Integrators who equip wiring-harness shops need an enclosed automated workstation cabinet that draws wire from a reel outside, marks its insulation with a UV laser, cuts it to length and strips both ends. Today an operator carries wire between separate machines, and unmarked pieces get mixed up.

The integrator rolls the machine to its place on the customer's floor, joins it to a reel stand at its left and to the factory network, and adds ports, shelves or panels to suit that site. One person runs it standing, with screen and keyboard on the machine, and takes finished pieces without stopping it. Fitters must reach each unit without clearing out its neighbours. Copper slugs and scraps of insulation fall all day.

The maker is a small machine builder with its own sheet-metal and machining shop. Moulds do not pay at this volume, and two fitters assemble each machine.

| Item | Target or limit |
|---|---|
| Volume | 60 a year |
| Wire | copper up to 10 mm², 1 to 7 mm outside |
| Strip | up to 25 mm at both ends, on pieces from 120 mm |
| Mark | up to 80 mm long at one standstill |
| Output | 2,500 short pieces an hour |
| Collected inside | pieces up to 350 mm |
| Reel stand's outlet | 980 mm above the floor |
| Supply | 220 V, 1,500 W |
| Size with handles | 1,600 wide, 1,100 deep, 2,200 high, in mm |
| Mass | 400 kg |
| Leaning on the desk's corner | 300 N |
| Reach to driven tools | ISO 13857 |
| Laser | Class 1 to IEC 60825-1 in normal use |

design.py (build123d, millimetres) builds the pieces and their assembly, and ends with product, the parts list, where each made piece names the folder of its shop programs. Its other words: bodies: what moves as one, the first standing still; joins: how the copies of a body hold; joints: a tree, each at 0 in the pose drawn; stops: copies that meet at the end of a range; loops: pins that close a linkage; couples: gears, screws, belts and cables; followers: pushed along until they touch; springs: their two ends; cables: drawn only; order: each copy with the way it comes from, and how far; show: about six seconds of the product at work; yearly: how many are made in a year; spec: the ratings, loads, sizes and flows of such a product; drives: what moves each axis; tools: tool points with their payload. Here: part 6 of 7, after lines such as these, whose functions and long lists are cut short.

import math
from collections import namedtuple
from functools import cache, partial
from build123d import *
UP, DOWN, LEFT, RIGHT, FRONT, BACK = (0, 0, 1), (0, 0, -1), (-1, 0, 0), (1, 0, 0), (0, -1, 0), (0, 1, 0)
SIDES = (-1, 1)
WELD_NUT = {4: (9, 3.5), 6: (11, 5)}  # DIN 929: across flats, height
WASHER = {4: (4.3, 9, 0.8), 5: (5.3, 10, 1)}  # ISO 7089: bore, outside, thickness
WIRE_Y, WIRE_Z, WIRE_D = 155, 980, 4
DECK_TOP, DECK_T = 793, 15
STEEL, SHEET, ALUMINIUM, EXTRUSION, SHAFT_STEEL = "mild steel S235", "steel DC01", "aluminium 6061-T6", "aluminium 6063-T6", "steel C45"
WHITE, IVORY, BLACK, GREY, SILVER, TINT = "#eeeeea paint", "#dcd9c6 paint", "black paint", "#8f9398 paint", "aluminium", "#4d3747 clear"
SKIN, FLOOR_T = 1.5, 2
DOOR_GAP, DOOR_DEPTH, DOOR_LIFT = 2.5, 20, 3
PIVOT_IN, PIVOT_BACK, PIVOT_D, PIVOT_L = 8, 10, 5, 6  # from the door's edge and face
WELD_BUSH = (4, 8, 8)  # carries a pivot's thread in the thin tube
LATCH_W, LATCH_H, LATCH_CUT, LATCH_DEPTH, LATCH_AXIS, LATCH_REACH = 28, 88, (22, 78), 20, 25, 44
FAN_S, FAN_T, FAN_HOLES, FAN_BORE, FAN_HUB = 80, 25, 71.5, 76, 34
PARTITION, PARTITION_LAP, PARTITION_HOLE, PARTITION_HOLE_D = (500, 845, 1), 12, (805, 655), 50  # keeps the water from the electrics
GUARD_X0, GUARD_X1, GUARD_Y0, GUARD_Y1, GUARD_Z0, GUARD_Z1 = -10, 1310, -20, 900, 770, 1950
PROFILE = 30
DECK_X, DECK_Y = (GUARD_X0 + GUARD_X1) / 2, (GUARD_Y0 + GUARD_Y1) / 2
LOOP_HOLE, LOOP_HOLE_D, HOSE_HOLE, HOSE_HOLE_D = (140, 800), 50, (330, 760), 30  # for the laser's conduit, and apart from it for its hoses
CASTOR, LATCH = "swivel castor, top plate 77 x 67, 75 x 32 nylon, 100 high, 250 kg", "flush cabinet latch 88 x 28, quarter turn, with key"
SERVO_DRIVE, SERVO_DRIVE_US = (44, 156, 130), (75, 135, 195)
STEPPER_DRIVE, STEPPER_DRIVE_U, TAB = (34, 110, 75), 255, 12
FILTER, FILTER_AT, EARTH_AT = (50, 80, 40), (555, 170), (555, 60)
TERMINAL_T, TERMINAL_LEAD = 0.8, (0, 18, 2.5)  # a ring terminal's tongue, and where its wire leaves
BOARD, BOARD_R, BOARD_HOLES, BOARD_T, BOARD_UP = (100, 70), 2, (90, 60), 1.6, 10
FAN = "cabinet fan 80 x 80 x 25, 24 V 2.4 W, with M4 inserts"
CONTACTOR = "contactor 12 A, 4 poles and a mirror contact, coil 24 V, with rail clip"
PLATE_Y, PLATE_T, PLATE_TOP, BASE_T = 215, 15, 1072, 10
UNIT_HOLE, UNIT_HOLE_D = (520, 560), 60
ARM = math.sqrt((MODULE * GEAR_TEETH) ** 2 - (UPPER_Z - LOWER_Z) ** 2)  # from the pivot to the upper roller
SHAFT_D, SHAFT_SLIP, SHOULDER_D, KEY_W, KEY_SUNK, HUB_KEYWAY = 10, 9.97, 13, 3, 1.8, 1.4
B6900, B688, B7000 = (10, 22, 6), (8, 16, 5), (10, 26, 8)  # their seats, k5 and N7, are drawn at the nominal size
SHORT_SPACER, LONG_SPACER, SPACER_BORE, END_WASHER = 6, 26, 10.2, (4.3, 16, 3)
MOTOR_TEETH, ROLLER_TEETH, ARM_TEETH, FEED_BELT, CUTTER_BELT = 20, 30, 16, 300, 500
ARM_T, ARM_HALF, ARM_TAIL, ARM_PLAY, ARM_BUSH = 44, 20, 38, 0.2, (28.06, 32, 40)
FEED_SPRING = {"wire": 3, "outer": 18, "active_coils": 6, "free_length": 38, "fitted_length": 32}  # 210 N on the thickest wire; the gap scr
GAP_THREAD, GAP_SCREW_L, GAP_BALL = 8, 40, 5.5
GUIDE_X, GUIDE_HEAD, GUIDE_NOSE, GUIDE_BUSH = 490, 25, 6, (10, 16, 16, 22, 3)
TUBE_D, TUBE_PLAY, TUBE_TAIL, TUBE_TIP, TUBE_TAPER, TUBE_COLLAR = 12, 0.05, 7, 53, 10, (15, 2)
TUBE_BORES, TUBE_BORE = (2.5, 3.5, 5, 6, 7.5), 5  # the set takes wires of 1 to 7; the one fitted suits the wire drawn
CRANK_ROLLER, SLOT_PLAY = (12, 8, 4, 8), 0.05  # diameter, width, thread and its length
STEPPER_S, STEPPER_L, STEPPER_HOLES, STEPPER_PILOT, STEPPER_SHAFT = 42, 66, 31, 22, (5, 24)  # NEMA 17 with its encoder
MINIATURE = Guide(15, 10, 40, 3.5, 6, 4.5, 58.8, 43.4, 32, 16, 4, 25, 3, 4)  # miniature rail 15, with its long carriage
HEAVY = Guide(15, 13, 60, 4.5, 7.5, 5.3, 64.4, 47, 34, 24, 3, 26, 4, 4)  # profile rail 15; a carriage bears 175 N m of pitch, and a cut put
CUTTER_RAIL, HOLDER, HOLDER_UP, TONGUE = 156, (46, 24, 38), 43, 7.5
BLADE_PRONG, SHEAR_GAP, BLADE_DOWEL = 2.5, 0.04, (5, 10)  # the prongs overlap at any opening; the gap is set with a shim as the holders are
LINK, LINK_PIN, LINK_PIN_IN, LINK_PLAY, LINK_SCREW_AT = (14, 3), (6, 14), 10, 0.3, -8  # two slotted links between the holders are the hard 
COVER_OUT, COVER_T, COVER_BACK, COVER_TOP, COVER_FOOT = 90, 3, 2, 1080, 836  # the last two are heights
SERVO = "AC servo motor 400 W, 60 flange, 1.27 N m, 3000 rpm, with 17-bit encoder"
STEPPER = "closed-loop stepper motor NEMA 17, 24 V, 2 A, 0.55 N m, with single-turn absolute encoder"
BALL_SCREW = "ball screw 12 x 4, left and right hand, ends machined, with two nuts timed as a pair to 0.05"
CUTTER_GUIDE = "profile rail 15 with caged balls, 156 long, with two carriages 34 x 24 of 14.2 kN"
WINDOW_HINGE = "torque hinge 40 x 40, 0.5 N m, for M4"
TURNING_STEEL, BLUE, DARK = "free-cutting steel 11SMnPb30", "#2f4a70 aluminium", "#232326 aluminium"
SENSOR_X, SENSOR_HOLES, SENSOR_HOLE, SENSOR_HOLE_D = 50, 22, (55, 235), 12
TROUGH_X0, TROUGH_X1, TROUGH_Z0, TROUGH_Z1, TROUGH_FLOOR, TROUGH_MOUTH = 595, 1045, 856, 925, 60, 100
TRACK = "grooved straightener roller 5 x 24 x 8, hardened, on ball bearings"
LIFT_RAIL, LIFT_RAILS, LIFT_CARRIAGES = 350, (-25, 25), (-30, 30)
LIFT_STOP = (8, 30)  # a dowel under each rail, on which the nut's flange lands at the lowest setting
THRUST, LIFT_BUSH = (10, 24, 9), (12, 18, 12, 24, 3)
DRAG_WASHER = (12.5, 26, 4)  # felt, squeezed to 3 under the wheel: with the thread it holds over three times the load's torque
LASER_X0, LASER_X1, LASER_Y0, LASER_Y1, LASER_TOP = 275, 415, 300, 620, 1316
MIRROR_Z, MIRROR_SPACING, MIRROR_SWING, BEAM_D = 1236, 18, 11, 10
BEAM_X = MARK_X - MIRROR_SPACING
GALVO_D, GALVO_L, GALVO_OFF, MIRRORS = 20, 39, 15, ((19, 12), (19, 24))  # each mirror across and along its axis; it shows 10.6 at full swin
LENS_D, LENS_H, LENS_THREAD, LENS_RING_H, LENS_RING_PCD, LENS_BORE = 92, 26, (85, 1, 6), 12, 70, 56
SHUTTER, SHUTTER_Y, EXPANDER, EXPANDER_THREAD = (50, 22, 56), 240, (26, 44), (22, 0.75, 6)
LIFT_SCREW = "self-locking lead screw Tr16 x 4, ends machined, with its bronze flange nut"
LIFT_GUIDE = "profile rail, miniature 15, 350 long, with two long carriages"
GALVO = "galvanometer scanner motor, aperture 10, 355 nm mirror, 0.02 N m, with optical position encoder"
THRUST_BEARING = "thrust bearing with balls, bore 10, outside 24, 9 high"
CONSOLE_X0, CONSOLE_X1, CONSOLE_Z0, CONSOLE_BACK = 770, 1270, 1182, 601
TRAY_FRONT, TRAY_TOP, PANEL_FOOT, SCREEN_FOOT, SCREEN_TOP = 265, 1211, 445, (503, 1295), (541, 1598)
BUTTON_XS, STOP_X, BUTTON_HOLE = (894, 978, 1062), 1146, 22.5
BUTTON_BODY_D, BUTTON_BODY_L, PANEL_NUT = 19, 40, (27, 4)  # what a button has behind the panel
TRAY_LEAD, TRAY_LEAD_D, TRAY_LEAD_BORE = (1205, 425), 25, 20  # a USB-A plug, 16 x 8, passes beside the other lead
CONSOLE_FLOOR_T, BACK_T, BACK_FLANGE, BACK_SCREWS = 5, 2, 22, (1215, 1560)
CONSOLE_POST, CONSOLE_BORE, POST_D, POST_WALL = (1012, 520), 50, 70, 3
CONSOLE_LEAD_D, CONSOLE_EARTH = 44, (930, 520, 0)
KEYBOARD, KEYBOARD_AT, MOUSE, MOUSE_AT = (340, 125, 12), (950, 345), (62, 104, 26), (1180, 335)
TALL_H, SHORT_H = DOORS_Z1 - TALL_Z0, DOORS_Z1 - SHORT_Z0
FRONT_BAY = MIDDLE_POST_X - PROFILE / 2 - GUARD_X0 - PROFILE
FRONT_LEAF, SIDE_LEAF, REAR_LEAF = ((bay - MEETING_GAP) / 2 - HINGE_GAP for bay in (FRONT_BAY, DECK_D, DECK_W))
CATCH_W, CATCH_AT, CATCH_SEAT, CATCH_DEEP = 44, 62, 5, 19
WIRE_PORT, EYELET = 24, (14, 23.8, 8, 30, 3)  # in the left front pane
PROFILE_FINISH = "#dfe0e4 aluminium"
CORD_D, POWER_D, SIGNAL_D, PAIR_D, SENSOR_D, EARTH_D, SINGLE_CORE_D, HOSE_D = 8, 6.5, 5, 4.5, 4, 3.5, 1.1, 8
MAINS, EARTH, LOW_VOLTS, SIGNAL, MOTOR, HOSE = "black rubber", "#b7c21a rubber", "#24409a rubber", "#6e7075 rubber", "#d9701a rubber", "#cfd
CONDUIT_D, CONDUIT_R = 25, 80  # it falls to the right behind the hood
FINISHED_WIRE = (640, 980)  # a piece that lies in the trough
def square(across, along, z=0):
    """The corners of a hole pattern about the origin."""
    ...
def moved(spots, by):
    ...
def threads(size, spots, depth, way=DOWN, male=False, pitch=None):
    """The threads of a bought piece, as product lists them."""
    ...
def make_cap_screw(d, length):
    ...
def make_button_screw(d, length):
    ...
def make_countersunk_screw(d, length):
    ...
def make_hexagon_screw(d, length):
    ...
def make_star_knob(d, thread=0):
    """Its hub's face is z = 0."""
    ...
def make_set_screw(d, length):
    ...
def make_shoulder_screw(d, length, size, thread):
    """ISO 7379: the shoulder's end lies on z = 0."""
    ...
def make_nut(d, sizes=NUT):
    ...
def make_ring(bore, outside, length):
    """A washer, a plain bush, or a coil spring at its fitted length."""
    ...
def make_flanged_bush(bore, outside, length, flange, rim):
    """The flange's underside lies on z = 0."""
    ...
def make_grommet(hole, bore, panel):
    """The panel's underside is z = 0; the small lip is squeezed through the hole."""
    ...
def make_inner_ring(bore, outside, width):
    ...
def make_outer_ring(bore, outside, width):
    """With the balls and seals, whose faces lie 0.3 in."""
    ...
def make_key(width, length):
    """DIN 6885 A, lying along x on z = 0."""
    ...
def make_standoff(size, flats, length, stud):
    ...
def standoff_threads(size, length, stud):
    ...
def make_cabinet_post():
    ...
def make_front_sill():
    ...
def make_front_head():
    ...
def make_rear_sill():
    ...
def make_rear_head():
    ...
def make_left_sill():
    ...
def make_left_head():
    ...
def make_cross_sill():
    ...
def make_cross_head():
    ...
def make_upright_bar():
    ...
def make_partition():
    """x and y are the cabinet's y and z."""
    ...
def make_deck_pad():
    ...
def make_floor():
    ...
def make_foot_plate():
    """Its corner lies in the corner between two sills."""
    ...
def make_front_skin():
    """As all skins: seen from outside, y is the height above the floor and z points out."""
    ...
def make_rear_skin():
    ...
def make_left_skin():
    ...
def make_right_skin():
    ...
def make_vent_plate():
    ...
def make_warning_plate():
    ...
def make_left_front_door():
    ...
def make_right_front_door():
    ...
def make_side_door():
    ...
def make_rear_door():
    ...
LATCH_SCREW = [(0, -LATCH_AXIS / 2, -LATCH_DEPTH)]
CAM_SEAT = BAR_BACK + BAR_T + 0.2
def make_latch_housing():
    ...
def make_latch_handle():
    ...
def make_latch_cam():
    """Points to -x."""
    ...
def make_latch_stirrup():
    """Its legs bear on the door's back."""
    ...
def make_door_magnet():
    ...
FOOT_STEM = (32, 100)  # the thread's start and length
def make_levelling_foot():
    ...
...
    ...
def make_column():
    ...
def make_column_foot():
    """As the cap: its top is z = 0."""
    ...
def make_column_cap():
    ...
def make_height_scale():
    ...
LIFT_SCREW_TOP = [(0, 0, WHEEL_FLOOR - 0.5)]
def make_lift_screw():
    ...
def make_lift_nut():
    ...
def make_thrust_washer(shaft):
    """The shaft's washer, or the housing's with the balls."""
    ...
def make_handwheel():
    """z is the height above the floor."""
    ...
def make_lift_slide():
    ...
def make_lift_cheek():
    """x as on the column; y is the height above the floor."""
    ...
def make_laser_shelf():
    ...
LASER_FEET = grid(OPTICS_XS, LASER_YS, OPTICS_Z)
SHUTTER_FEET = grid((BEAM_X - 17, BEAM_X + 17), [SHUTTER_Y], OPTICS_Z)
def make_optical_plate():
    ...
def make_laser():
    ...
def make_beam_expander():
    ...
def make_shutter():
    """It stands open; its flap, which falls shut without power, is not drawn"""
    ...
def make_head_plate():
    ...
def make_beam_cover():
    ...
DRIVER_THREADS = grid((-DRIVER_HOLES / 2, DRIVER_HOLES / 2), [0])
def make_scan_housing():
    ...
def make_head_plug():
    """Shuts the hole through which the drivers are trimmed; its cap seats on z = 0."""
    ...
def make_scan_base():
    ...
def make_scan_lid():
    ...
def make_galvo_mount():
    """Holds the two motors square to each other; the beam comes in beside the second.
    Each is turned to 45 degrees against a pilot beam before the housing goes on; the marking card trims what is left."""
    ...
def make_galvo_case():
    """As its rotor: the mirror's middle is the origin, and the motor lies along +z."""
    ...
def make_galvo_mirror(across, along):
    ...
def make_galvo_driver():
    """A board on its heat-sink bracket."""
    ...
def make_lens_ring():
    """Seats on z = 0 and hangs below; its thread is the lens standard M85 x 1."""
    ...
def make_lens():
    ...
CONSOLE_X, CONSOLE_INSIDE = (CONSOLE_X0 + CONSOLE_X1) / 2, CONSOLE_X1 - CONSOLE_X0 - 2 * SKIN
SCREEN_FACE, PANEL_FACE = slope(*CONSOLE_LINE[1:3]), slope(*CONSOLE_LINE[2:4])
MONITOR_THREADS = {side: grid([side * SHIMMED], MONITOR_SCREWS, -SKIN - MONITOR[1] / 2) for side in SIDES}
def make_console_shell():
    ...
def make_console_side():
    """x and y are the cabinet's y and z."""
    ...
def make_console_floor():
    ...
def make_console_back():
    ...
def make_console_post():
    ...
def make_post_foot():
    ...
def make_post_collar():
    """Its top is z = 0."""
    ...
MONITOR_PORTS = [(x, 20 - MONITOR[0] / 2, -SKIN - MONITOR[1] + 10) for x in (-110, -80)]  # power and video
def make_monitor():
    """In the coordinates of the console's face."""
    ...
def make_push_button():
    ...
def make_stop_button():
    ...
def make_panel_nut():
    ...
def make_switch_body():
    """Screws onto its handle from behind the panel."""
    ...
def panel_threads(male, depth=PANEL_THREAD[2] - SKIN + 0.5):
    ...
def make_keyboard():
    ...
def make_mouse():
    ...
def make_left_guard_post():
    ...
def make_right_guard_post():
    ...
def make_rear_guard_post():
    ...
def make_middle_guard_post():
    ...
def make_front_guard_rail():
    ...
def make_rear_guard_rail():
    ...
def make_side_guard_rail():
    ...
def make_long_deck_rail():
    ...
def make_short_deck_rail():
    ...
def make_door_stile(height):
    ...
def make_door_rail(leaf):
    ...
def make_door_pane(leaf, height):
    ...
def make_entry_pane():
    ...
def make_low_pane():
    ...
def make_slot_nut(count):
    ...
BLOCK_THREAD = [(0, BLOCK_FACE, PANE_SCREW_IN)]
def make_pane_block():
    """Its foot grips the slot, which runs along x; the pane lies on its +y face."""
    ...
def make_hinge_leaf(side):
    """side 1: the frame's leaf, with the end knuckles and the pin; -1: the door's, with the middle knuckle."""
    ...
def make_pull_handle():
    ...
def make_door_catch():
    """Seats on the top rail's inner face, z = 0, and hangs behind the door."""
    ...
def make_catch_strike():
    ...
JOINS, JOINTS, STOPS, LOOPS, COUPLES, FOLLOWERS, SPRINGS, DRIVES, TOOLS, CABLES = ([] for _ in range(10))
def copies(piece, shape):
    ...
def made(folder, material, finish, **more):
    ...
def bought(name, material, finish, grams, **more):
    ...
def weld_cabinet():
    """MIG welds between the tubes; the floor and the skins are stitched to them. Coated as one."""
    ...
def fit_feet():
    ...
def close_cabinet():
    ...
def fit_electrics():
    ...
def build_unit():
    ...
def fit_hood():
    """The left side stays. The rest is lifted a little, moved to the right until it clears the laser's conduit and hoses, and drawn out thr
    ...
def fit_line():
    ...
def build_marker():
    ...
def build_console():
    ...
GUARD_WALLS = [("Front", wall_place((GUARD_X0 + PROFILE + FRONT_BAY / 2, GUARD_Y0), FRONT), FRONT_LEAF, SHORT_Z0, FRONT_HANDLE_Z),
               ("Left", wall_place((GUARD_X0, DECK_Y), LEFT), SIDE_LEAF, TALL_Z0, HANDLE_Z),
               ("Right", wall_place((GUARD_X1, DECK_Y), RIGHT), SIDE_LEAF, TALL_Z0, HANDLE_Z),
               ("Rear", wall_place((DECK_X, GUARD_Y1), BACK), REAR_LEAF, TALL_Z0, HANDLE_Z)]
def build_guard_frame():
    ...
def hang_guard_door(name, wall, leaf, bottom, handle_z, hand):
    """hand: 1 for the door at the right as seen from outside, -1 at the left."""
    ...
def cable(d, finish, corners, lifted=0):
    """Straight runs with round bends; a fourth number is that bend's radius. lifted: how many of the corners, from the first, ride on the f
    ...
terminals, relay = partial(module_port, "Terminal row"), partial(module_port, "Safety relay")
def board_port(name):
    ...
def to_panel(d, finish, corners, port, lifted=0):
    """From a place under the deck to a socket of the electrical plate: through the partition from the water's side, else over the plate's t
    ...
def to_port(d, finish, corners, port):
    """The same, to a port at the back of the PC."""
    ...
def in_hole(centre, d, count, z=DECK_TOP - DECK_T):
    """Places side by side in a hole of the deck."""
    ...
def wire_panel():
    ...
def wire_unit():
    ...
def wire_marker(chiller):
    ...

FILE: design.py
def wire_console(pc):
    places = in_hole(CONSOLE_POST, CONSOLE_LEAD_D - 14, 10)

    def down_post(corners):
        x, y, z = next(places)
        return [*corners, (x, y, corners[-1][2]), (x, y, z)]

    start_x, reset_x, halt_x = BUTTON_XS
    for x, port in ((STOP_X, relay(0, 1)), (start_x, board_port("start")), (reset_x - 3, relay(1, -1)), (reset_x + 3, board_port("reset")), (halt_x, board_port("halt"))):
        start, out = (tuple(PANEL_FACE.from_local_coords((x - CONSOLE_X, 0, -BUTTON_BODY_L - z))) for z in (0, 30))
        to_panel(SENSOR_D, SIGNAL, down_post([start, out]), port)
    for k, (x, y, z) in enumerate(MONITOR_PORTS):
        start, out = (tuple(SCREEN_FACE.from_local_coords((x, y - v, z))) for v in (0, 45))
        corners = down_post([start, out, (out[0], CONSOLE_BACK - 18, out[2]), (CONSOLE_POST[0] - 15 * k, CONSOLE_BACK - 18, CONSOLE_Z0 + 45)])
        to_port(SIGNAL_D, SIGNAL, corners, pc[4]) if k else to_panel(POWER_D, MAINS, corners, terminals(5, -1))
    x, y, z = moved([TERMINAL_LEAD], (*CONSOLE_EARTH[:2], CONSOLE_Z0 + CONSOLE_FLOOR_T))[0]
    to_panel(EARTH_D, EARTH, down_post([(x, y, z), (x, y + 18, z), (x, y + 18, z + 32)]), terminals(6, -1))
    high, low = TRAY_TOP + 11, CONSOLE_Z0 + 14
    for side, (x, y), port in ((-1, (KEYBOARD_AT[0] + KEYBOARD[0] / 2 - 20, KEYBOARD_AT[1] + KEYBOARD[1] / 2), pc[2]), (1, (MOUSE_AT[0], MOUSE_AT[1] + MOUSE[1] / 2 - 1), pc[3])):
        hole = (TRAY_LEAD[0] + 3 * side, TRAY_LEAD[1])
        to_port(SENSOR_D, MAINS, down_post([(x, y, high), (x, y + 14, high), (*hole, high), (*hole, low)]), port)


def wire_guard():
    """The eight door catches in a row, along the inside of the top rails."""
    gap, z = PROFILE + CATCH_SEAT / 2, GUARD_Z1 - PROFILE / 2
    x0, x1, y0, y1, front_x = GUARD_X0 + gap, GUARD_X1 - gap, GUARD_Y0 + gap, GUARD_Y1 - gap, GUARD_X0 + PROFILE + FRONT_BAY / 2
    edges = [side * (CATCH_AT + end * CATCH_W / 2) for side, end in ((-1, 1), (-1, -1), (1, -1), (1, 1))]
    walls = [[(x0, DECK_Y - e, z) for e in edges], [(front_x + e, y0, z) for e in edges], [(x1, DECK_Y + e, z) for e in edges], [(DECK_X - e, y1, z) for e in edges]]
    for wall, corner_spot, following in zip(walls, ((x0, y0, z), (x1, y0, z), (x1, y1, z)), walls[1:]):
        cable(SENSOR_D, SIGNAL, [wall[3], corner_spot, following[0]])
    for wall in walls:
        cable(SENSOR_D, SIGNAL, wall[1:3])
    low, place = DECK_TOP + 22, (LOOP_HOLE[0] - CONDUIT_D / 2 - SENSOR_D, LOOP_HOLE[1], DECK_TOP - DECK_T)  # beside the conduit
    to_panel(SENSOR_D, SIGNAL, [walls[3][3], (x0 + 4, y1, z), (x0 + 4, y1, low), (*place[:2], low), place], relay(0, 1))


def wire_machine():
    pc, chiller = wire_panel()
    wire_unit()
    wire_marker(chiller)
    wire_console(pc)
    wire_guard()
    run = (("frame", GUARD_X0), ("frame", GUIDE_X - TUBE_TAIL), ("guide", GUIDE_X + TUBE_TAIL), ("guide", GUIDE_X + TUBE_TIP))  # the wire that it works on
    CABLES.append({"d": WIRE_D, "finish": "white rubber", "through": [[body, [x, WIRE_Y, WIRE_Z], list(RIGHT)] for body, x in run]})
    cable(WIRE_D, "white rubber", [(x, WIRE_Y + 15, TROUGH_Z0 + SKIN + WIRE_D / 2) for x in FINISHED_WIRE])


weld_cabinet()
fit_feet()
fit_electrics()
close_cabinet()
build_unit()
fit_line()
build_marker()
build_console()
fit_hood()
build_guard_frame()
for guard_wall in GUARD_WALLS:
    for door_hand in SIDES:
        hang_guard_door(*guard_wall, door_hand)
wire_machine()


if __name__ == "__main__":
    assembly = Compound(children=[
        *copies("Floor", make_floor()),  # Floor
        *copies("Cabinet post", make_cabinet_post()),  # Cabinet post
        *copies("Front sill", make_front_sill()),  # Front sill
        *copies("Rear sill", make_rear_sill()),  # Rear sill
        *copies("Left sill", make_left_sill()),  # Left sill
        *copies("Cross sill", make_cross_sill()),  # Cross sill
        *copies("Front head", make_front_head()),  # Front head
        *copies("Rear head", make_rear_head()),  # Rear head
        *copies("Left head", make_left_head()),  # Left head
        *copies("Cross head", make_cross_head()),  # Cross head
        *copies("Foot plate", make_foot_plate()),  # Foot plate
        *copies("Deck pad", make_deck_pad()),  # Deck pad
        *copies("Upright bar", make_upright_bar()),  # Upright bar
        *copies("Partition", make_partition()),  # Partition
        *copies("Front skin", make_front_skin()),  # Front skin
        *copies("Rear skin", make_rear_skin()),  # Rear skin
        *copies("Left skin", make_left_skin()),  # Left skin
        *copies("Right skin", make_right_skin()),  # Right skin
        *copies("Left front door", make_left_front_door()),  # Left front door
        *copies("Right front door", make_right_front_door()),  # Right front door
        *copies("Side door", make_side_door()),  # Side door
        *copies("Rear door", make_rear_door()),  # Rear door
        *copies("Vent plate", make_vent_plate()),  # Vent plate
        *copies("Warning plate", make_warning_plate()),  # Warning plate
        *copies("Deck", make_deck()),  # Deck
        *copies("Castor plate", make_castor_plate()),  # Castor plate
        *copies("Castor fork", make_castor_fork()),  # Castor fork
        *copies("Castor wheel", make_castor_wheel()),  # Castor wheel
        *copies("Levelling foot", make_levelling_foot()),  # Levelling foot
        *copies("Foot lock nut", make_nut(16)),  # Foot lock nut
        *copies("Door pivot", make_shoulder_screw(PIVOT_D, PIVOT_L, 4, 6)),  # Door pivot
        *copies("Weld bush", make_ring(*WELD_BUSH)),  # Weld bush
        *copies("Large weld nut", make_nut(6, WELD_NUT)),  # Large weld nut
        *copies("Loop grommet", make_grommet(LOOP_HOLE_D, LOOP_HOLE_D - 4, DECK_T)),  # Loop grommet
        *copies("Hose grommet", make_grommet(HOSE_HOLE_D, HOSE_HOLE_D - 4, DECK_T)),  # Hose grommet
        *copies("Partition grommet", make_grommet(PARTITION_HOLE_D, PARTITION_HOLE_D - 4, PARTITION[2])),  # Partition grommet
        *copies("Sensor grommet", make_grommet(SENSOR_HOLE_D, SENSOR_HOLE_D - 4, DECK_T)),  # Sensor grommet
        *copies("Door washer", make_ring(PIVOT_D + 0.3, 11, DOOR_LIFT)),  # Door washer
        *copies("Door magnet", make_door_magnet()),  # Door magnet
        *copies("Latch housing", make_latch_housing()),  # Latch housing
        *copies("Latch handle", make_latch_handle()),  # Latch handle
        *copies("Latch cam", make_latch_cam()),  # Latch cam
        *copies("Latch stirrup", make_latch_stirrup()),  # Latch stirrup
        *copies("Electrical plate", make_electrical_plate()),  # Electrical plate
        *copies("Left air duct", make_air_duct(-1)),  # Left air duct
        *copies("Right air duct", make_air_duct(1)),  # Right air duct
        *copies("Controller board", make_io_board()),  # Controller board
        *copies("Chiller", make_chiller()),  # Chiller
        *copies("Industrial PC", make_pc()),  # Industrial PC
        *copies("Fan frame", make_fan_frame()),  # Fan frame
        *copies("Fan rotor", make_fan_rotor()),  # Fan rotor
        *copies("Cable gland", make_cable_gland()),  # Cable gland
        *copies("Gland nut", make_gland_nut()),  # Gland nut
        *copies("Network socket", make_network_socket()),  # Network socket
        *copies("Main switch knob", make_main_switch()),  # Main switch knob
        *copies("Main switch body", make_switch_body()),  # Main switch body
        *copies("Wiring duct", make_duct()),  # Wiring duct
        *copies("Servo drive", make_tabbed_case(SERVO_DRIVE, SERVO_SOCKETS, 6)),  # Servo drive
        *copies("Stepper drive", make_tabbed_case(STEPPER_DRIVE, STEPPER_SOCKETS, 3)),  # Stepper drive
        *copies("Mains filter", make_tabbed_case(FILTER, (-25, 25))),  # Mains filter
        *copies("Top-hat rail", make_din_rail()),  # Top-hat rail
        *copies("Circuit breaker", make_module("Circuit breaker")),  # Circuit breaker
        *copies("First contactor", make_module("First contactor")),  # First contactor
        *copies("Second contactor", make_module("Second contactor")),  # Second contactor
        *copies("Safety relay", make_module("Safety relay")),  # Safety relay
        *copies("Terminal row", make_module("Terminal row")),  # Terminal row
        *copies("Laser supply", make_supply("Laser supply")),  # Laser supply
        *copies("Control supply", make_supply("Control supply")),  # Control supply
        *copies("Scanner supply", make_supply("Scanner supply")),  # Scanner supply
        *copies("Marking card", make_marking_card()),  # Marking card
        *copies("Board post", make_standoff(3, 5.5, BOARD_UP, 6)),  # Board post
        *copies("Earth terminal", make_ring_terminal()),  # Earth terminal
        *copies("Mechanism plate", make_mechanism_plate()),  # Mechanism plate
        *copies("Unit base", make_unit_base()),  # Unit base
        *copies("Rib", make_rib()),  # Rib
        *copies("Hood", make_hood()),  # Hood
        *copies("Hood side", make_hood_side()),  # Hood side
        *copies("Left hood side", make_left_hood_side()),  # Left hood side
        *copies("Bearing housing", make_bearing_housing()),  # Bearing housing
        *copies("Lower shaft", make_lower_shaft()),  # Lower shaft
        *copies("Pivot shaft", make_pivot_shaft()),  # Pivot shaft
        *copies("Upper shaft", make_upper_shaft()),  # Upper shaft
        *copies("Short spacer", make_spacer(SHORT_SPACER)),  # Short spacer
        *copies("Long spacer", make_spacer(LONG_SPACER)),  # Long spacer
        *copies("Feed roller", make_feed_roller()),  # Feed roller
        *copies("Feed gear", make_feed_gear()),  # Feed gear
        *copies("Roller arm", make_roller_arm()),  # Roller arm
        *copies("Spring bridge", make_spring_bridge()),  # Spring bridge
        *copies("Roller spring", make_coil_spring(FEED_SPRING)),  # Roller spring
        *copies("Motor mount", make_motor_mount()),  # Motor mount
        *copies("Guide spindle", make_guide_spindle()),  # Guide spindle
        *copies("Guide tube", make_guide_tube(TUBE_BORE)),  # Guide tube
        *copies("Guide tube 2.5", make_guide_tube(SPARE_BORES[0])),  # Guide tube 2.5
        *copies("Guide tube 3.5", make_guide_tube(SPARE_BORES[1])),  # Guide tube 3.5
        *copies("Guide tube 6", make_guide_tube(SPARE_BORES[2])),  # Guide tube 6
        *copies("Guide tube 7.5", make_guide_tube(SPARE_BORES[3])),  # Guide tube 7.5
        *copies("Tube rack", make_tube_rack()),  # Tube rack
        *copies("Guide lever", make_guide_lever()),  # Guide lever
        *copies("Guide crank", make_guide_crank()),  # Guide crank
        *copies("Crank roller", make_crank_roller()),  # Crank roller
        *copies("Stepper bracket", make_stepper_bracket()),  # Stepper bracket
        *copies("Blade holder", make_blade_holder()),  # Blade holder
        *copies("Blade", make_blade()),  # Blade

        *copies("Stop link", make_stop_link()),  # Stop link
        *copies("Home flag", make_home_flag()),  # Home flag
        *copies("Top block", make_top_block()),  # Top block
        *copies("Fixed block", make_fixed_block()),  # Fixed block
        *copies("Bearing cap", make_bearing_cap()),  # Bearing cap
        *copies("Slug chute", make_slug_chute()),  # Slug chute
        *copies("Pulley guard", make_pulley_guard()),  # Pulley guard
        *copies("Cover face", make_cover_face()),  # Cover face
        *copies("Left cover side", make_cover_side(-1)),  # Left cover side
        *copies("Right cover side", make_cover_side(1)),  # Right cover side
        *copies("Wire bush", make_wire_bush()),  # Wire bush
        *copies("Roller window", make_roller_window()),  # Roller window
        *copies("Bearing 6900 outer ring", make_outer_ring(*B6900)),  # Bearing 6900 outer ring
        *copies("Bearing 6900 inner ring", make_inner_ring(*B6900)),  # Bearing 6900 inner ring
        *copies("Bearing 688 outer ring", make_outer_ring(*B688)),  # Bearing 688 outer ring
        *copies("Bearing 688 inner ring", make_inner_ring(*B688)),  # Bearing 688 inner ring
        *copies("Bearing 7000 outer ring", make_outer_ring(*B7000)),  # Bearing 7000 outer ring
        *copies("Bearing 7000 inner ring", make_inner_ring(*B7000)),  # Bearing 7000 inner ring
        *copies("Arm bush", make_ring(*ARM_BUSH)),  # Arm bush
        *copies("Guide bush", make_flanged_bush(*GUIDE_BUSH)),  # Guide bush
        *copies("Circlip", make_circlip()),  # Circlip
        *copies("Key 3x3x16", make_key(KEY_W, 16)),  # Key 3x3x16
        *copies("Key 3x3x28", make_key(KEY_W, 28)),  # Key 3x3x28
        *copies("End washer", make_ring(*END_WASHER)),  # End washer
        *copies("Washer M5", make_ring(*WASHER[5])),  # Washer M5
        *copies("Nut M4", make_nut(4)),  # Nut M4
        *copies("Blade dowel", make_dowel(*BLADE_DOWEL)),  # Blade dowel
        *copies("Link pin", make_dowel(*LINK_PIN)),  # Link pin
        *copies("Unit grommet", make_grommet(UNIT_HOLE_D, UNIT_HOLE_D - 4, BASE_T)),  # Unit grommet
        *copies("Motor pulley", make_pulley(MOTOR_TEETH, hub=True)),  # Motor pulley
        *copies("Large pulley", make_pulley(ROLLER_TEETH)),  # Large pulley
        *copies("Small pulley", make_pulley(ARM_TEETH)),  # Small pulley
        *copies("Feed belt", make_belt(MOTOR_TEETH, ROLLER_TEETH, centres(FEED_BELT))),  # Feed belt
        *copies("Cutter belt", make_belt(MOTOR_TEETH, ROLLER_TEETH, centres(CUTTER_BELT))),  # Cutter belt
        *copies("Arm belt", make_belt(ARM_TEETH, ARM_TEETH, ARM)),  # Arm belt
        *copies("Gap screw", make_gap_screw()),  # Gap screw
        *copies("Servo case", make_servo_case()),  # Servo case
        *copies("Servo rotor", make_servo_rotor()),  # Servo rotor
        *copies("Stepper case", make_stepper_case()),  # Stepper case
        *copies("Stepper rotor", make_stepper_rotor()),  # Stepper rotor
        *copies("Cutter rail", make_rail(CUTTER_RAIL, HEAVY)),  # Cutter rail
        *copies("Cutter carriage", make_carriage(HEAVY)),  # Cutter carriage
        *copies("Ball screw", make_ball_screw()),  # Ball screw
        *copies("Ball nut", make_ball_nut()),  # Ball nut
        *copies("Home switch", make_home_switch()),  # Home switch
        *copies("Cover post", make_standoff(5, 9, COVER_OUT, 10)),  # Cover post
        *copies("Window hinge fixed leaf", make_torque_hinge_leaf(1)),  # Window hinge fixed leaf
        *copies("Window hinge moving leaf", make_torque_hinge_leaf(-1)),  # Window hinge moving leaf
        *copies("Window knob", make_star_knob(25, 5)),  # Window knob
        *copies("Straightener stand", make_straightener_stand()),  # Straightener stand
        *copies("Straightener plate", make_straightener_plate()),  # Straightener plate
        *copies("Marking stand", make_marking_stand()),  # Marking stand
        *copies("Marking anvil", make_marking_anvil()),  # Marking anvil
        *copies("Beam stop", make_beam_stop()),  # Beam stop
        *copies("Slug bin", make_slug_bin()),  # Slug bin
        *copies("Trough", make_trough()),  # Trough
        *copies("Trough end", make_trough_end()),  # Trough end
        *copies("Trough stand", make_trough_stand()),  # Trough stand
        *copies("Straightener hub", make_track_hub()),  # Straightener hub
        *copies("Straightener roller", make_track_roller()),  # Straightener roller
        *copies("Nut M5", make_nut(5)),  # Nut M5
        *copies("Wire sensor", make_wire_sensor()),  # Wire sensor
        *copies("Column", make_column()),  # Column
        *copies("Column foot", make_column_foot()),  # Column foot
        *copies("Column cap", make_column_cap()),  # Column cap
        *copies("Height scale", make_height_scale()),  # Height scale
        *copies("Lift slide", make_lift_slide()),  # Lift slide
        *copies("Lift cheek", make_lift_cheek()),  # Lift cheek
        *copies("Laser shelf", make_laser_shelf()),  # Laser shelf
        *copies("Optical plate", make_optical_plate()),  # Optical plate
        *copies("Head plate", make_head_plate()),  # Head plate
        *copies("Beam cover", make_beam_cover()),  # Beam cover
        *copies("Scan housing", make_scan_housing()),  # Scan housing
        *copies("Scan base", make_scan_base()),  # Scan base
        *copies("Scan lid", make_scan_lid()),  # Scan lid
        *copies("Galvo mount", make_galvo_mount()),  # Galvo mount
        *copies("Lens ring", make_lens_ring()),  # Lens ring
        *copies("Lift rail", make_rail(LIFT_RAIL, MINIATURE)),  # Lift rail
        *copies("Lift carriage", make_carriage(MINIATURE)),  # Lift carriage
        *copies("Lift screw", make_lift_screw()),  # Lift screw
        *copies("Lift nut", make_lift_nut()),  # Lift nut
        *copies("Thrust housing washer", make_thrust_washer(False)),  # Thrust housing washer
        *copies("Thrust shaft washer", make_thrust_washer(True)),  # Thrust shaft washer
        *copies("Lift stop", make_dowel(*LIFT_STOP)),  # Lift stop
        *copies("Lift bush", make_flanged_bush(*LIFT_BUSH)),  # Lift bush
        *copies("Drag washer", make_ring(*DRAG_WASHER)),  # Drag washer
        *copies("Handwheel", make_handwheel()),  # Handwheel
        *copies("UV laser", make_laser()),  # UV laser
        *copies("Beam expander", make_beam_expander()),  # Beam expander
        *copies("Shutter", make_shutter()),  # Shutter
        *copies("Galvo case", make_galvo_case()),  # Galvo case
        *copies("First mirror", make_galvo_mirror(*MIRRORS[0])),  # First mirror
        *copies("Second mirror", make_galvo_mirror(*MIRRORS[1])),  # Second mirror
        *copies("Galvo driver", make_galvo_driver()),  # Galvo driver
        *copies("F-theta lens", make_lens()),  # F-theta lens
        *copies("Cover grommet", make_grommet(20, 16, SKIN)),  # Cover grommet
        *copies("Head plug", make_head_plug()),  # Head plug
        *copies("Console shell", make_console_shell()),  # Console shell
        *copies("Console side", make_console_side()),  # Console side
        *copies("Console floor", make_console_floor()),  # Console floor
        *copies("Console back", make_console_back()),  # Console back
        *copies("Console post", make_console_post()),  # Console post
        *copies("Post foot", make_post_foot()),  # Post foot
        *copies("Post collar", make_post_collar()),  # Post collar
        *copies("Monitor", make_monitor()),  # Monitor
        *copies("Start button", make_push_button()),  # Start button
        *copies("Reset button", make_push_button()),  # Reset button
        *copies("Halt button", make_push_button()),  # Halt button
        *copies("Emergency stop", make_stop_button()),  # Emergency stop
        *copies("Panel nut", make_panel_nut()),  # Panel nut
        *copies("Tray grommet", make_grommet(TRAY_LEAD_D, TRAY_LEAD_BORE, SKIN)),  # Tray grommet
        *copies("Post grommet", make_grommet(CONSOLE_LEAD_D, CONSOLE_LEAD_D - 4, CONSOLE_FLOOR_T)),  # Post grommet
        *copies("Shim washer", make_ring(*WASHER[4])),  # Shim washer
        *copies("Weld nut", make_nut(4, WELD_NUT)),  # Weld nut
        *copies("Keyboard", make_keyboard()),  # Keyboard
        *copies("Mouse", make_mouse()),  # Mouse
        *copies("Left guard post", make_left_guard_post()),  # Left guard post
        *copies("Right guard post", make_right_guard_post()),  # Right guard post
        *copies("Rear guard post", make_rear_guard_post()),  # Rear guard post
        *copies("Middle guard post", make_middle_guard_post()),  # Middle guard post
        *copies("Front guard rail", make_front_guard_rail()),  # Front guard rail
        *copies("Rear guard rail", make_rear_guard_rail()),  # Rear guard rail
        *copies("Side guard rail", make_side_guard_rail()),  # Side guard rail
        *copies("Long deck rail", make_long_deck_rail()),  # Long deck rail
        *copies("Short deck rail", make_short_deck_rail()),  # Short deck rail
        *copies("Short stile", make_door_stile(SHORT_H)),  # Short stile
        *copies("Tall stile", make_door_stile(TALL_H)),  # Tall stile
        *copies("Front door rail", make_door_rail(FRONT_LEAF)),  # Front door rail
        *copies("Side door rail", make_door_rail(SIDE_LEAF)),  # Side door rail
        *copies("Rear door rail", make_door_rail(REAR_LEAF)),  # Rear door rail
        *copies("Front pane", make_door_pane(FRONT_LEAF, SHORT_H)),  # Front pane
        *copies("Side pane", make_door_pane(SIDE_LEAF, TALL_H)),  # Side pane
        *copies("Entry pane", make_entry_pane()),  # Entry pane
        *copies("Rear pane", make_door_pane(REAR_LEAF, TALL_H)),  # Rear pane
        *copies("Low pane", make_low_pane()),  # Low pane
        *copies("Entry eyelet", make_flanged_bush(*EYELET)),  # Entry eyelet
        *copies("Pane block", make_pane_block()),  # Pane block
        *copies("Slot nut", make_slot_nut(1)),  # Slot nut
        *copies("Double slot nut", make_slot_nut(2)),  # Double slot nut
        *copies("Hinge frame leaf", make_hinge_leaf(1)),  # Hinge frame leaf
        *copies("Hinge door leaf", make_hinge_leaf(-1)),  # Hinge door leaf
        *copies("Pull handle", make_pull_handle()),  # Pull handle
        *copies("Door catch", make_door_catch()),  # Door catch
        *copies("Catch strike", make_catch_strike()),  # Catch strike
        *copies("Button screw M4x6", make_button_screw(4, 6)),  # Button screw M4x6
        *copies("Button screw M4x8", make_button_screw(4, 8)),  # Button screw M4x8
        *copies("Button screw M4x10", make_button_screw(4, 10)),  # Button screw M4x10
        *copies("Button screw M4x12", make_button_screw(4, 12)),  # Button screw M4x12
        *copies("Button screw M5x8", make_button_screw(5, 8)),  # Button screw M5x8
        *copies("Button screw M5x12", make_button_screw(5, 12)),  # Button screw M5x12
        *copies("Button screw M6x12", make_button_screw(6, 12)),  # Button screw M6x12
        *copies("Button screw M8x16", make_button_screw(8, 16)),  # Button screw M8x16
        *copies("Button screw M8x20", make_button_screw(8, 20)),  # Button screw M8x20
        *copies("Button screw M8x45", make_button_screw(8, 45)),  # Button screw M8x45
        *copies("Cap screw M3x6", make_cap_screw(3, 6)),  # Cap screw M3x6
        *copies("Cap screw M3x8", make_cap_screw(3, 8)),  # Cap screw M3x8
        *copies("Cap screw M3x12", make_cap_screw(3, 12)),  # Cap screw M3x12
        *copies("Cap screw M3x40", make_cap_screw(3, 40)),  # Cap screw M3x40
        *copies("Cap screw M4x12", make_cap_screw(4, 12)),  # Cap screw M4x12
        *copies("Cap screw M4x16", make_cap_screw(4, 16)),  # Cap screw M4x16
        *copies("Cap screw M4x20", make_cap_screw(4, 20)),  # Cap screw M4x20
        *copies("Cap screw M4x25", make_cap_screw(4, 25)),  # Cap screw M4x25
        *copies("Cap screw M5x12", make_cap_screw(5, 12)),  # Cap screw M5x12
        *copies("Cap screw M5x16", make_cap_screw(5, 16)),  # Cap screw M5x16
        *copies("Cap screw M5x20", make_cap_screw(5, 20)),  # Cap screw M5x20
        *copies("Cap screw M5x25", make_cap_screw(5, 25)),  # Cap screw M5x25
        *copies("Cap screw M5x40", make_cap_screw(5, 40)),  # Cap screw M5x40
        *copies("Cap screw M5x50", make_cap_screw(5, 50)),  # Cap screw M5x50
        *copies("Cap screw M5x55", make_cap_screw(5, 55)),  # Cap screw M5x55
        *copies("Cap screw M6x16", make_cap_screw(6, 16)),  # Cap screw M6x16
        *copies("Cap screw M6x20", make_cap_screw(6, 20)),  # Cap screw M6x20
        *copies("Cap screw M8x25", make_cap_screw(8, 25)),  # Cap screw M8x25
        *copies("Hexagon screw M4x10", make_hexagon_screw(4, 10)),  # Hexagon screw M4x10
        *copies("Hexagon screw M5x30", make_hexagon_screw(5, 30)),  # Hexagon screw M5x30
        *copies("Countersunk screw M3x8", make_countersunk_screw(3, 8)),  # Countersunk screw M3x8
        *copies("Countersunk screw M3x10", make_countersunk_screw(3, 10)),  # Countersunk screw M3x10
        *copies("Countersunk screw M4x8", make_countersunk_screw(4, 8)),  # Countersunk screw M4x8
        *copies("Countersunk screw M4x12", make_countersunk_screw(4, 12)),  # Countersunk screw M4x12
        *copies("Countersunk screw M4x16", make_countersunk_screw(4, 16)),  # Countersunk screw M4x16
        *copies("Countersunk screw M5x12", make_countersunk_screw(5, 12)),  # Countersunk screw M5x12
        *copies("Countersunk screw M5x16", make_countersunk_screw(5, 16)),  # Countersunk screw M5x16
        *copies("Set screw M4x6", make_set_screw(4, 6)),  # Set screw M4x6
        *copies("Set screw M8x10", make_set_screw(8, 10)),  # Set screw M8x10
    ])

product = {
    "name": "Wire cutting, stripping and UV laser marking machine",
    "yearly": 60,
    "pieces": {
        "Floor": made("floor", SHEET, WHITE),
        "Cabinet post": made("cabinet_post", STEEL, WHITE),
        "Front sill": made("front_sill", STEEL, WHITE),
        "Rear sill": made("rear_sill", STEEL, WHITE),
        "Left sill": made("left_sill", STEEL, WHITE),
        "Cross sill": made("cross_sill", STEEL, WHITE),
        "Front head": made("front_head", STEEL, WHITE),
        "Rear head": made("rear_head", STEEL, WHITE),
        "Left head": made("left_head", STEEL, WHITE),
        "Cross head": made("cross_head", STEEL, WHITE),
        "Foot plate": made("foot_plate", STEEL, WHITE),
        "Deck pad": made("deck_pad", STEEL, WHITE),
        "Upright bar": made("upright_bar", STEEL, WHITE),
        "Partition": made("partition", SHEET, WHITE),
        "Front skin": made("front_skin", SHEET, WHITE),
        "Rear skin": made("rear_skin", SHEET, WHITE),
        "Left skin": made("left_skin", SHEET, WHITE),
        "Right skin": made("right_skin", SHEET, WHITE),
        "Left front door": made("left_front_door", SHEET, WHITE),
        "Right front door": made("right_front_door", SHEET, WHITE),
        "Side door": made("side_door", SHEET, WHITE),
        "Rear door": made("rear_door", SHEET, WHITE),
        "Vent plate": made("vent_plate", SHEET, "#2b2b2d paint"),
        "Warning plate": made("warning_plate", "aluminium 5052-H32", "#e2700e paint"),
        "Deck": made("deck", ALUMINIUM, "#9a9aa0 aluminium"),
        "Castor plate": bought(CASTOR, "zinc steel", "zinc steel", 153),
        "Castor fork": bought(CASTOR, "zinc steel", "zinc steel", 260),
        "Castor wheel": bought(CASTOR, "PA6", "white plastic", 130),
        "Levelling foot": bought("machine levelling foot M16 x 100, steel base 80, 800 kg", "zinc steel", "#c9b48c zinc steel", 620, threads=threads(16, [(0, 0, FOOT_STEM[0])], FOOT_STEM[1], UP, male=True)),
        "Foot lock nut": {"bought": "ISO4032 M16"},
        "Door pivot": bought("door pivot screw, shoulder 5 x 6, thread M4", "alloy steel", "black steel", 3, threads=threads(4, [(0, 0, 0)], 6, male=True)),
        "Weld bush": bought("weld-in threaded bush M4, 8 x 8", "mild steel", WHITE, 2.4, threads=threads(4, [(0, 0, 0)], WELD_BUSH[2], UP)),
        "Large weld nut": bought("weld nut M6", "mild steel", WHITE, 3, threads=threads(6, [(0, 0, 0)], WELD_NUT[6][1], UP)),
        "Loop grommet": bought("cable grommet, hole 50, bore 46, for a wall of 15", "rubber", "black rubber", 8),
        "Hose grommet": bought("cable grommet, hole 30, bore 26, for a wall of 15", "rubber", "black rubber", 5),
        "Partition grommet": bought("cable grommet, hole 50, bore 46", "rubber", "black rubber", 4),
        "Sensor grommet": bought("cable grommet, hole 12, bore 8, for a wall of 15", "rubber", "black rubber", 2),
        "Door washer": bought("nylon spacer washer 5.3 x 11 x 3", "PA6", "white plastic", 0.3),
        "Door magnet": bought("pot magnet 20 x 19, M4, 4 kg", "ferrite magnet in a steel pot", "zinc steel", 40, threads=threads(4, [(0, 0, 0)], 9, UP)),
        "Latch housing": bought(LATCH, "zinc die-cast", "chrome", 90, threads=threads(4, LATCH_SCREW, 10, UP)),
        "Latch handle": bought(LATCH, "zinc die-cast", "#9a9da2 chrome", 32, threads=threads(4, [(0, LATCH_AXIS, -CAM_SEAT)], 10, UP)),
        "Latch cam": bought("latch cam, reach 44", "zinc steel", "zinc steel", 14),
        "Latch stirrup": bought("fixing stirrup for a flush latch", "zinc steel", "zinc steel", 28),
        "Electrical plate": made("electrical_plate", "galvanised steel DX51D", "zinc steel"),
        "Left air duct": made("left_air_duct", SHEET, WHITE),
        "Right air duct": made("right_air_duct", SHEET, WHITE),
        "Controller board": made("controller_board", "FR4", "green"),
        "Chiller": bought("water chiller for a UV laser, 220 V 450 W, with pump, tank, flow and temperature contacts, and a fixing angle", "steel", "#e4e4e0 paint", 24000),
        "Industrial PC": bought("industrial PC with motion card, network port and fixing angle, 220 V 150 W", "steel", "#26282c paint", 7500),
        "Fan frame": bought(FAN, "PBT", "black plastic", 48, threads=threads(4, square(FAN_HOLES, FAN_HOLES), 12)),
        "Fan rotor": bought(FAN, "PBT", "dark grey plastic", 30),
        "Cable gland": bought("cord gland with strain relief, M20 x 1.5", "PA6", "black plastic", 10, threads=threads(GLAND[0], [(0, 0, 0)], GLAND[2], male=True, pitch=GLAND[1])),
        "Gland nut": bought("lock nut for a cord gland, M20 x 1.5", "PA6", "black plastic", 2, threads=threads(GLAND[0], [(0, 0, -SKIN)], 6, pitch=GLAND[1])),
        "Network socket": bought("RJ45 feed-through socket for a 22 mm hole", "PA6", "black plastic", 20, threads=panel_threads(True)),
        "Main switch knob": bought("main switch handle for a 22 mm hole", "PA6", "#c0281e plastic", 35, threads=panel_threads(True)),
        "Main switch body": bought("main switch, 2-pole, 250 V 16 A", "PA6 V0", "dark grey plastic", 110, threads=panel_threads(False)),
        "Wiring duct": bought("slotted wiring duct 40 x 40, 520 long", "PVC", "grey plastic", 190),
        "Servo drive": bought("AC servo drive 220 V 400 W, 2.8 A, 8.5 A peak, with safe torque off", "aluminium and PC", "#3b3e44 plastic", 950),
        "Stepper drive": bought("closed-loop stepper drive 24 V, 3 A peak", "aluminium", "#1e1f22 paint", 280),
        "Mains filter": bought("mains filter 250 V 10 A", "steel", "nickel", 260),
        "Top-hat rail": bought("top-hat rail TS 35 x 7.5, 290 long", "mild steel", "zinc steel", 100),
        "Circuit breaker": bought("circuit breaker (fuse) with 30 mA residual-current trip, 2-pole, C10, 250 V, with rail clip", "PA6 V0", "white plastic", 220),
        "First contactor": bought(CONTACTOR, "PA6 V0", "#d9d9d4 plastic", 480),
        "Second contactor": bought(CONTACTOR, "PA6 V0", "#d9d9d4 plastic", 480),
        "Safety relay": bought("safety relay, 2 channels, monitored reset and feedback, 8 safety contacts, 24 V, with rail clip", "PA6 V0", "#e6bd12 plastic", 420),
        "Terminal row": bought("row of rail terminals for live, neutral, earth and 24 V, 2.5 mm2, with rail clip", "PA6 V0", "grey plastic", 160),
        "Laser supply": bought("switching supply 220 V to 24 V, 350 W, 14.6 A, with fixing tabs", "aluminium", SILVER, 760),
        "Control supply": bought("switching supply 220 V to 24 V, 150 W, 6.5 A, with fixing tabs", "aluminium", SILVER, 480),
        "Scanner supply": bought("switching supply 220 V to +-15 V 3 A, with fixing tabs", "aluminium", SILVER, 400),
        "Marking card": bought("laser marking control card, USB, XY2-100, 5 V", "FR4", "green plastic", 70),
        "Board post": bought("hexagon post M3, 10 long, male and female", "brass", "brass", 2, threads=standoff_threads(3, BOARD_UP, 6)),
        "Earth terminal": bought("earth ring terminal M4, 2.5 mm2", "copper", "#d7c21a plastic", 1),
        "Mechanism plate": made("mechanism_plate", ALUMINIUM, "#d6d4c8 aluminium"),
        "Unit base": made("unit_base", ALUMINIUM, SILVER),
        "Rib": made("rib", ALUMINIUM, SILVER),
        "Hood": made("hood", SHEET, IVORY),
        "Hood side": made("hood_side", SHEET, IVORY),
        "Left hood side": made("left_hood_side", SHEET, IVORY),
        "Bearing housing": made("bearing_housing", SHAFT_STEEL, "blackened steel"),
        "Lower shaft": made("lower_shaft", SHAFT_STEEL, "blackened steel"),
        "Pivot shaft": made("pivot_shaft", SHAFT_STEEL, "blackened steel"),
        "Upper shaft": made("upper_shaft", SHAFT_STEEL, "blackened steel"),
        "Short spacer": made("short_spacer", TURNING_STEEL, "blackened steel"),
        "Long spacer": made("long_spacer", TURNING_STEEL, "blackened steel"),
        "Feed roller": made("feed_roller", SHAFT_STEEL, "nickel"),
        "Feed gear": made("feed_gear", SHAFT_STEEL, "blackened steel"),
        "Roller arm": made("roller_arm", ALUMINIUM, BLUE),
        "Spring bridge": made("spring_bridge", ALUMINIUM, BLUE),
        "Roller spring": made("roller_spring", "spring steel", "steel"),
        "Motor mount": made("motor_mount", ALUMINIUM, SILVER),
        "Guide spindle": made("guide_spindle", SHAFT_STEEL, "nickel"),
        "Guide tube": made("guide_tube", "stainless steel 303", "stainless steel"),
        "Guide tube 2.5": made("guide_tube_2_5", "stainless steel 303", "stainless steel"),
        "Guide tube 3.5": made("guide_tube_3_5", "stainless steel 303", "stainless steel"),
        "Guide tube 6": made("guide_tube_6", "stainless steel 303", "stainless steel"),
        "Guide tube 7.5": made("guide_tube_7_5", "stainless steel 303", "stainless steel"),
        "Tube rack": made("tube_rack", "acetal (POM)", "black plastic"),
        "Guide lever": made("guide_lever", SHAFT_STEEL, "blackened steel"),
        "Guide crank": made("guide_crank", SHAFT_STEEL, "blackened steel"),
        "Crank roller": bought("sealed needle cam follower, roller 12 x 8, stud M4", "bearing steel", "ground steel", 8, threads=threads(4, [(0, 0, 0)], CRANK_ROLLER[3], male=True)),
        "Stepper bracket": made("stepper_bracket", ALUMINIUM, SILVER),
        "Blade holder": made("blade_holder", "aluminium 7075-T6", DARK),
        "Blade": made("blade", "tool steel O1", "ground steel"),
        "Stop link": made("stop_link", SHAFT_STEEL, "blackened steel"),
        "Home flag": made("home_flag", "stainless steel 304", "stainless steel"),
        "Top block": made("top_block", ALUMINIUM, DARK),
        "Fixed block": made("fixed_block", ALUMINIUM, DARK),
        "Bearing cap": made("bearing_cap", STEEL, "blackened steel"),
        "Slug chute": made("slug_chute", "stainless steel 304", "stainless steel"),
        "Pulley guard": made("pulley_guard", "stainless steel 304", "stainless steel"),
        "Cover face": made("cover_face", "stainless steel 304", "stainless steel"),
        "Left cover side": made("left_cover_side", "stainless steel 304", "stainless steel"),
        "Right cover side": made("right_cover_side", "stainless steel 304", "stainless steel"),
        "Wire bush": made("wire_bush", "stainless steel 304", "stainless steel"),
        "Roller window": made("roller_window", "PC", "clear"),
        "Bearing 6900 outer ring": {"bought": "BEARING 6900"},
        "Bearing 6900 inner ring": {"bought": "BEARING 6900"},
        "Bearing 688 outer ring": {"bought": "BEARING 688"},
        "Bearing 688 inner ring": {"bought": "BEARING 688"},
        "Bearing 7000 outer ring": bought("angular contact ball bearing 7000, 10 x 26 x 8", "bearing steel", "ground steel", 14),
        "Bearing 7000 inner ring": bought("angular contact ball bearing 7000, 10 x 26 x 8", "bearing steel", "ground steel", 6),
        "Arm bush": bought("PTFE-lined steel bush, bore 28, outside 32, 40 long", "steel with bronze and PTFE", "bronze", 56),
        "Guide bush": bought("oiled bronze bush with flange, bore 10, outside 16, 16 long", "sintered bronze", "bronze", 17),
        "Circlip": bought("retaining ring DIN 471 for a shaft of 28", "spring steel", "blackened steel", 3, flexible=True),
        "Key 3x3x16": bought("key DIN 6885 A, 3 x 3, 16 long", "steel C45", "bright steel", 1),
        "Key 3x3x28": bought("key DIN 6885 A, 3 x 3, 28 long", "steel C45", "bright steel", 2),
        "End washer": bought("shaft end washer 4.3 x 16 x 3", "steel C45", "blackened steel", 4.4),
        "Washer M5": {"bought": "ISO7089 M5"},
        "Nut M4": {"bought": "ISO4032 M4"},
        "Blade dowel": bought("hardened dowel pin, 5 m6 x 10", "alloy steel", "ground steel", 1.5),
        "Link pin": bought("hardened dowel pin, 6 m6 x 14", "alloy steel", "ground steel", 3),
        "Unit grommet": bought("cable grommet, hole 60, bore 56, for a wall of 10", "rubber", "black rubber", 8),
        "Motor pulley": bought("toothed pulley HTD 5M, 20 teeth, for belt 15, bore 14 with keyway", ALUMINIUM, SILVER, 38, threads=threads(4, HUB_SCREW, 7, FRONT)),
        "Large pulley": bought("toothed pulley HTD 5M, 30 teeth, for belt 15, bore 10 with keyway", ALUMINIUM, SILVER, 82),
        "Small pulley": bought("toothed pulley HTD 5M, 16 teeth, for belt 15, bore 10 with keyway", ALUMINIUM, SILVER, 19),
        "Feed belt": bought("toothed belt HTD 5M, 15 wide, 300 long", "rubber", "black rubber", 16, flexible=True),
        "Cutter belt": bought("toothed belt HTD 5M, 15 wide, 500 long", "rubber", "black rubber", 26, flexible=True),
        "Arm belt": bought("toothed belt HTD 5M, 15 wide, 180 long", "rubber", "black rubber", 10, flexible=True),
        "Gap screw": bought("star knob 40 with a ball-ended stud M8 x 40 and a nylon locking patch", "steel and PA6", "black plastic", 36, threads=threads(GAP_THREAD, [(0, 0, 3)], GAP_SCREW_L - 3, UP, male=True)),
        "Servo case": bought(SERVO, "aluminium and laminated steel", "black paint", 950),
        "Servo rotor": bought(SERVO, "steel with magnets", "ground steel", 400),
        "Stepper case": bought(STEPPER, "aluminium and laminated steel", "black paint", 350, threads=threads(3, square(STEPPER_HOLES, STEPPER_HOLES), 4.5)),
        "Stepper rotor": bought(STEPPER, "steel with magnets", "ground steel", 85),
        "Cutter rail": bought(CUTTER_GUIDE, "bearing steel", "ground steel", 205),
        "Cutter carriage": bought(CUTTER_GUIDE, "bearing steel", "ground steel", 190, threads=carriage_threads(HEAVY)),
        "Ball screw": bought(BALL_SCREW, "bearing steel", "bright steel", 200, threads=threads(4, SCREW_FOOT, 11, UP)),
        "Ball nut": bought(BALL_SCREW, "bearing steel", "grey steel", 70),
        "Home switch": bought("slotted optical home switch, 24 V, slot 5", "PBT", "black plastic", 4),
        "Cover post": bought("hexagon post M5, 90 long, male and female", "stainless steel", "stainless steel", 49, threads=standoff_threads(5, COVER_OUT, 10)),
        "Window hinge fixed leaf": bought(WINDOW_HINGE, "zinc die-cast", "black paint", 32),
        "Window hinge moving leaf": bought(WINDOW_HINGE, "zinc die-cast", "black paint", 24),
        "Window knob": bought("star knob 25, M5 threaded bush, DIN 6336", "PA6", "black plastic", 7, threads=threads(5, [(0, 0, 0)], 10, UP)),
        "Straightener stand": made("straightener_stand", STEEL, BLACK),
        "Straightener plate": made("straightener_plate", ALUMINIUM, DARK),
        "Marking stand": made("marking_stand", STEEL, BLACK),
        "Marking anvil": made("marking_anvil", SHAFT_STEEL, "blackened steel"),
        "Beam stop": made("beam_stop", STEEL, "blackened steel"),
        "Slug bin": made("slug_bin", SHEET, BLACK),
        "Trough": made("trough", SHEET, "#e9e8dc paint"),
        "Trough end": made("trough_end", SHEET, "#e9e8dc paint"),
        "Trough stand": made("trough_stand", STEEL, BLACK),
        "Straightener hub": bought(TRACK, "bearing steel", "ground steel", 8),
        "Straightener roller": bought(TRACK, "bearing steel", "ground steel", 18),
        "Nut M5": {"bought": "ISO4032 M5"},
        "Wire sensor": bought("inductive ring sensor for wire-out, bore 10, 24 V", "PBT", "#d8a31a plastic", 45, threads=threads(5, SENSOR_THREADS, 12, FRONT)),
        "Column": made("column", EXTRUSION, "#a9a9b0 aluminium"),
        "Column foot": made("column_foot", ALUMINIUM, DARK),
        "Column cap": made("column_cap", ALUMINIUM, DARK),
        "Height scale": made("height_scale", "stainless steel 304", "stainless steel"),
        "Lift slide": made("lift_slide", ALUMINIUM, DARK),
        "Lift cheek": made("lift_cheek", ALUMINIUM, SILVER),
        "Laser shelf": made("laser_shelf", ALUMINIUM, SILVER),
        "Optical plate": made("optical_plate", ALUMINIUM, SILVER),
        "Head plate": made("head_plate", ALUMINIUM, SILVER),
        "Beam cover": made("beam_cover", "aluminium 5052-H32", SILVER),
        "Scan housing": made("scan_housing", ALUMINIUM, SILVER),
        "Scan base": made("scan_base", ALUMINIUM, SILVER),
        "Scan lid": made("scan_lid", ALUMINIUM, SILVER),
        "Galvo mount": made("galvo_mount", ALUMINIUM, DARK),
        "Lens ring": made("lens_ring", ALUMINIUM, DARK, threads=threads(LENS_THREAD[0], [(0, 0, -LENS_RING_H)], LENS_THREAD[2], UP, pitch=LENS_THREAD[1])),
        "Lift rail": bought(LIFT_GUIDE, "bearing steel", "ground steel", 370),
        "Lift carriage": bought(LIFT_GUIDE, "bearing steel", "ground steel", 92, threads=carriage_threads(MINIATURE)),
        "Lift screw": bought(LIFT_SCREW, "steel C45", "bright steel", 780, threads=threads(4, LIFT_SCREW_TOP, 11)),
        "Lift nut": bought(LIFT_SCREW, "bronze", "bronze", 210),
        "Thrust housing washer": bought(THRUST_BEARING, "bearing steel", "ground steel", 13),
        "Thrust shaft washer": bought(THRUST_BEARING, "bearing steel", "ground steel", 7),
        "Lift stop": bought("hardened dowel pin, 8 m6 x 30", "alloy steel", "ground steel", 12),
        "Lift bush": bought("oiled bronze bush with flange, bore 12, outside 18, 12 long", "sintered bronze", "bronze", 16),
        "Drag washer": bought("felt washer 12.5 x 26 x 4", "felt", "grey felt", 0.6),
        "Handwheel": bought("disc handwheel 90 with handle, bore 10 with keyway", "bakelite", "black plastic", 190),
        "UV laser": bought("UV laser 355 nm, 5 W, 15 ns, water cooled, with interlock input, 24 V 300 W", "aluminium", "#a8281f paint", 6500, threads=threads(5, LASER_FEET, 12, UP) + threads(EXPANDER_THREAD[0], [(BEAM_X, LASER_Y0, MIRROR_Z)], 8, BACK, pitch=EXPANDER_THREAD[1])),
        "Beam expander": bought("beam expander 10 x, 355 nm, M22 x 0.75", "aluminium and fused silica", DARK, 70, threads=threads(EXPANDER_THREAD[0], [(0, 0, 0)], EXPANDER_THREAD[2], male=True, pitch=EXPANDER_THREAD[1])),
        "Shutter": bought("beam shutter 24 V with red pilot laser", "aluminium", DARK, 160, threads=threads(5, SHUTTER_FEET, 12, UP)),
        "Galvo case": bought(GALVO, "steel and copper", "#35b5a8 aluminium", 70),
        "First mirror": bought(GALVO, "magnet, steel and silicon", "chrome", 9),
        "Second mirror": bought(GALVO, "magnet, steel and silicon", "chrome", 10),
        "Galvo driver": bought("galvanometer servo driver board on its bracket, +-15 V, 3 A peak", "FR4 and aluminium", "green plastic", 45, threads=threads(3, DRIVER_THREADS, 5, UP)),
        "F-theta lens": bought("F-theta lens 160 mm, 355 nm, field 110, M85 x 1", "aluminium and fused silica", "#141416 aluminium", 420, threads=threads(LENS_THREAD[0], [(0, 0, 0)], LENS_THREAD[2], UP, male=True, pitch=LENS_THREAD[1])),
        "Cover grommet": bought("cable grommet, hole 20, bore 16", "rubber", "black rubber", 2),
        "Head plug": bought("blanking plug for a 12 mm hole, wall of 5", "rubber", "black rubber", 1),
        "Console shell": made("console_shell", SHEET, WHITE),
        "Console side": made("console_side", SHEET, WHITE),
        "Console floor": made("console_floor", STEEL, WHITE),
        "Console back": made("console_back", SHEET, WHITE),
        "Console post": made("console_post", STEEL, GREY),
        "Post foot": made("post_foot", STEEL, GREY),
        "Post collar": made("post_collar", ALUMINIUM, "#8f9398 aluminium"),
        "Monitor": bought("open-frame monitor 21.5 inch, 220 V 25 W", "steel and glass", "#0c0c0f plastic", 4200, threads=[t for side, spots in MONITOR_THREADS.items() for t in threads(4, spots, 10, (-side, 0, 0))]),
        "Start button": bought("push button switch 22 mm, green, 24 V 3 A", "zinc and PC", "#2f6b4f plastic", 45, threads=panel_threads(True)),
        "Reset button": bought("push button switch 22 mm, steel, two make contacts, 24 V 3 A", "stainless steel", "#a9a49c chrome", 45, threads=panel_threads(True)),
        "Halt button": bought("push button switch 22 mm, red, 24 V 3 A", "zinc and PC", "#c0443c plastic", 45, threads=panel_threads(True)),
        "Emergency stop": bought("emergency stop switch 22 mm, 40 mm mushroom, latching, two break contacts, 24 V 3 A", "zinc and PC", "#b3201a plastic", 65, threads=panel_threads(True)),
        "Panel nut": bought("panel nut M22 x 1.5", "brass", "nickel", 8, threads=panel_threads(False, PANEL_NUT[1])),
        "Tray grommet": bought("cable grommet, hole 25, bore 20", "rubber", "black rubber", 2.5),
        "Post grommet": bought("cable grommet, hole 44, bore 40, for a wall of 5", "rubber", "black rubber", 4),
        "Shim washer": {"bought": "ISO7089 M4"},
        "Weld nut": bought("weld nut M4", "mild steel", WHITE, 1.5, threads=threads(4, [(0, 0, 0)], WELD_NUT[4][1], UP)),
        "Keyboard": bought("compact USB keyboard", "ABS", "#1a1a1c plastic", 450),
        "Mouse": bought("USB mouse", "ABS", "#101012 plastic", 85),
        "Left guard post": made("left_guard_post", EXTRUSION, PROFILE_FINISH),
        "Right guard post": made("right_guard_post", EXTRUSION, PROFILE_FINISH),
        "Rear guard post": made("rear_guard_post", EXTRUSION, PROFILE_FINISH),
        "Middle guard post": made("middle_guard_post", EXTRUSION, PROFILE_FINISH),
        "Front guard rail": made("front_guard_rail", EXTRUSION, PROFILE_FINISH),
        "Rear guard rail": made("rear_guard_rail", EXTRUSION, PROFILE_FINISH),
        "Side guard rail": made("side_guard_rail", EXTRUSION, PROFILE_FINISH),
        "Long deck rail": made("long_deck_rail", EXTRUSION, PROFILE_FINISH),
        "Short deck rail": made("short_deck_rail", EXTRUSION, PROFILE_FINISH),
        "Short stile": made("short_stile", EXTRUSION, PROFILE_FINISH),
        "Tall stile": made("tall_stile", EXTRUSION, PROFILE_FINISH),
        "Front door rail": made("front_door_rail", EXTRUSION, PROFILE_FINISH),
        "Side door rail": made("side_door_rail", EXTRUSION, PROFILE_FINISH),
        "Rear door rail": made("rear_door_rail", EXTRUSION, PROFILE_FINISH),
        "Front pane": made("front_pane", "acrylic", TINT),
        "Side pane": made("side_pane", "acrylic", TINT),
        "Entry pane": made("entry_pane", "acrylic", TINT),
        "Rear pane": made("rear_pane", "acrylic", TINT),
        "Low pane": made("low_pane", "acrylic", TINT),
        "Entry eyelet": bought("ceramic wire eyelet with flange, bore 14, for a 24 mm hole", "alumina ceramic", "#e8d9d4 plastic", 12),

        "Pane block": bought("clip-in panel block for profile 30, slot 8, with a steel nut M5", "PA6-GF30", "dark grey plastic", 9, threads=threads(5, BLOCK_THREAD, 11, FRONT)),
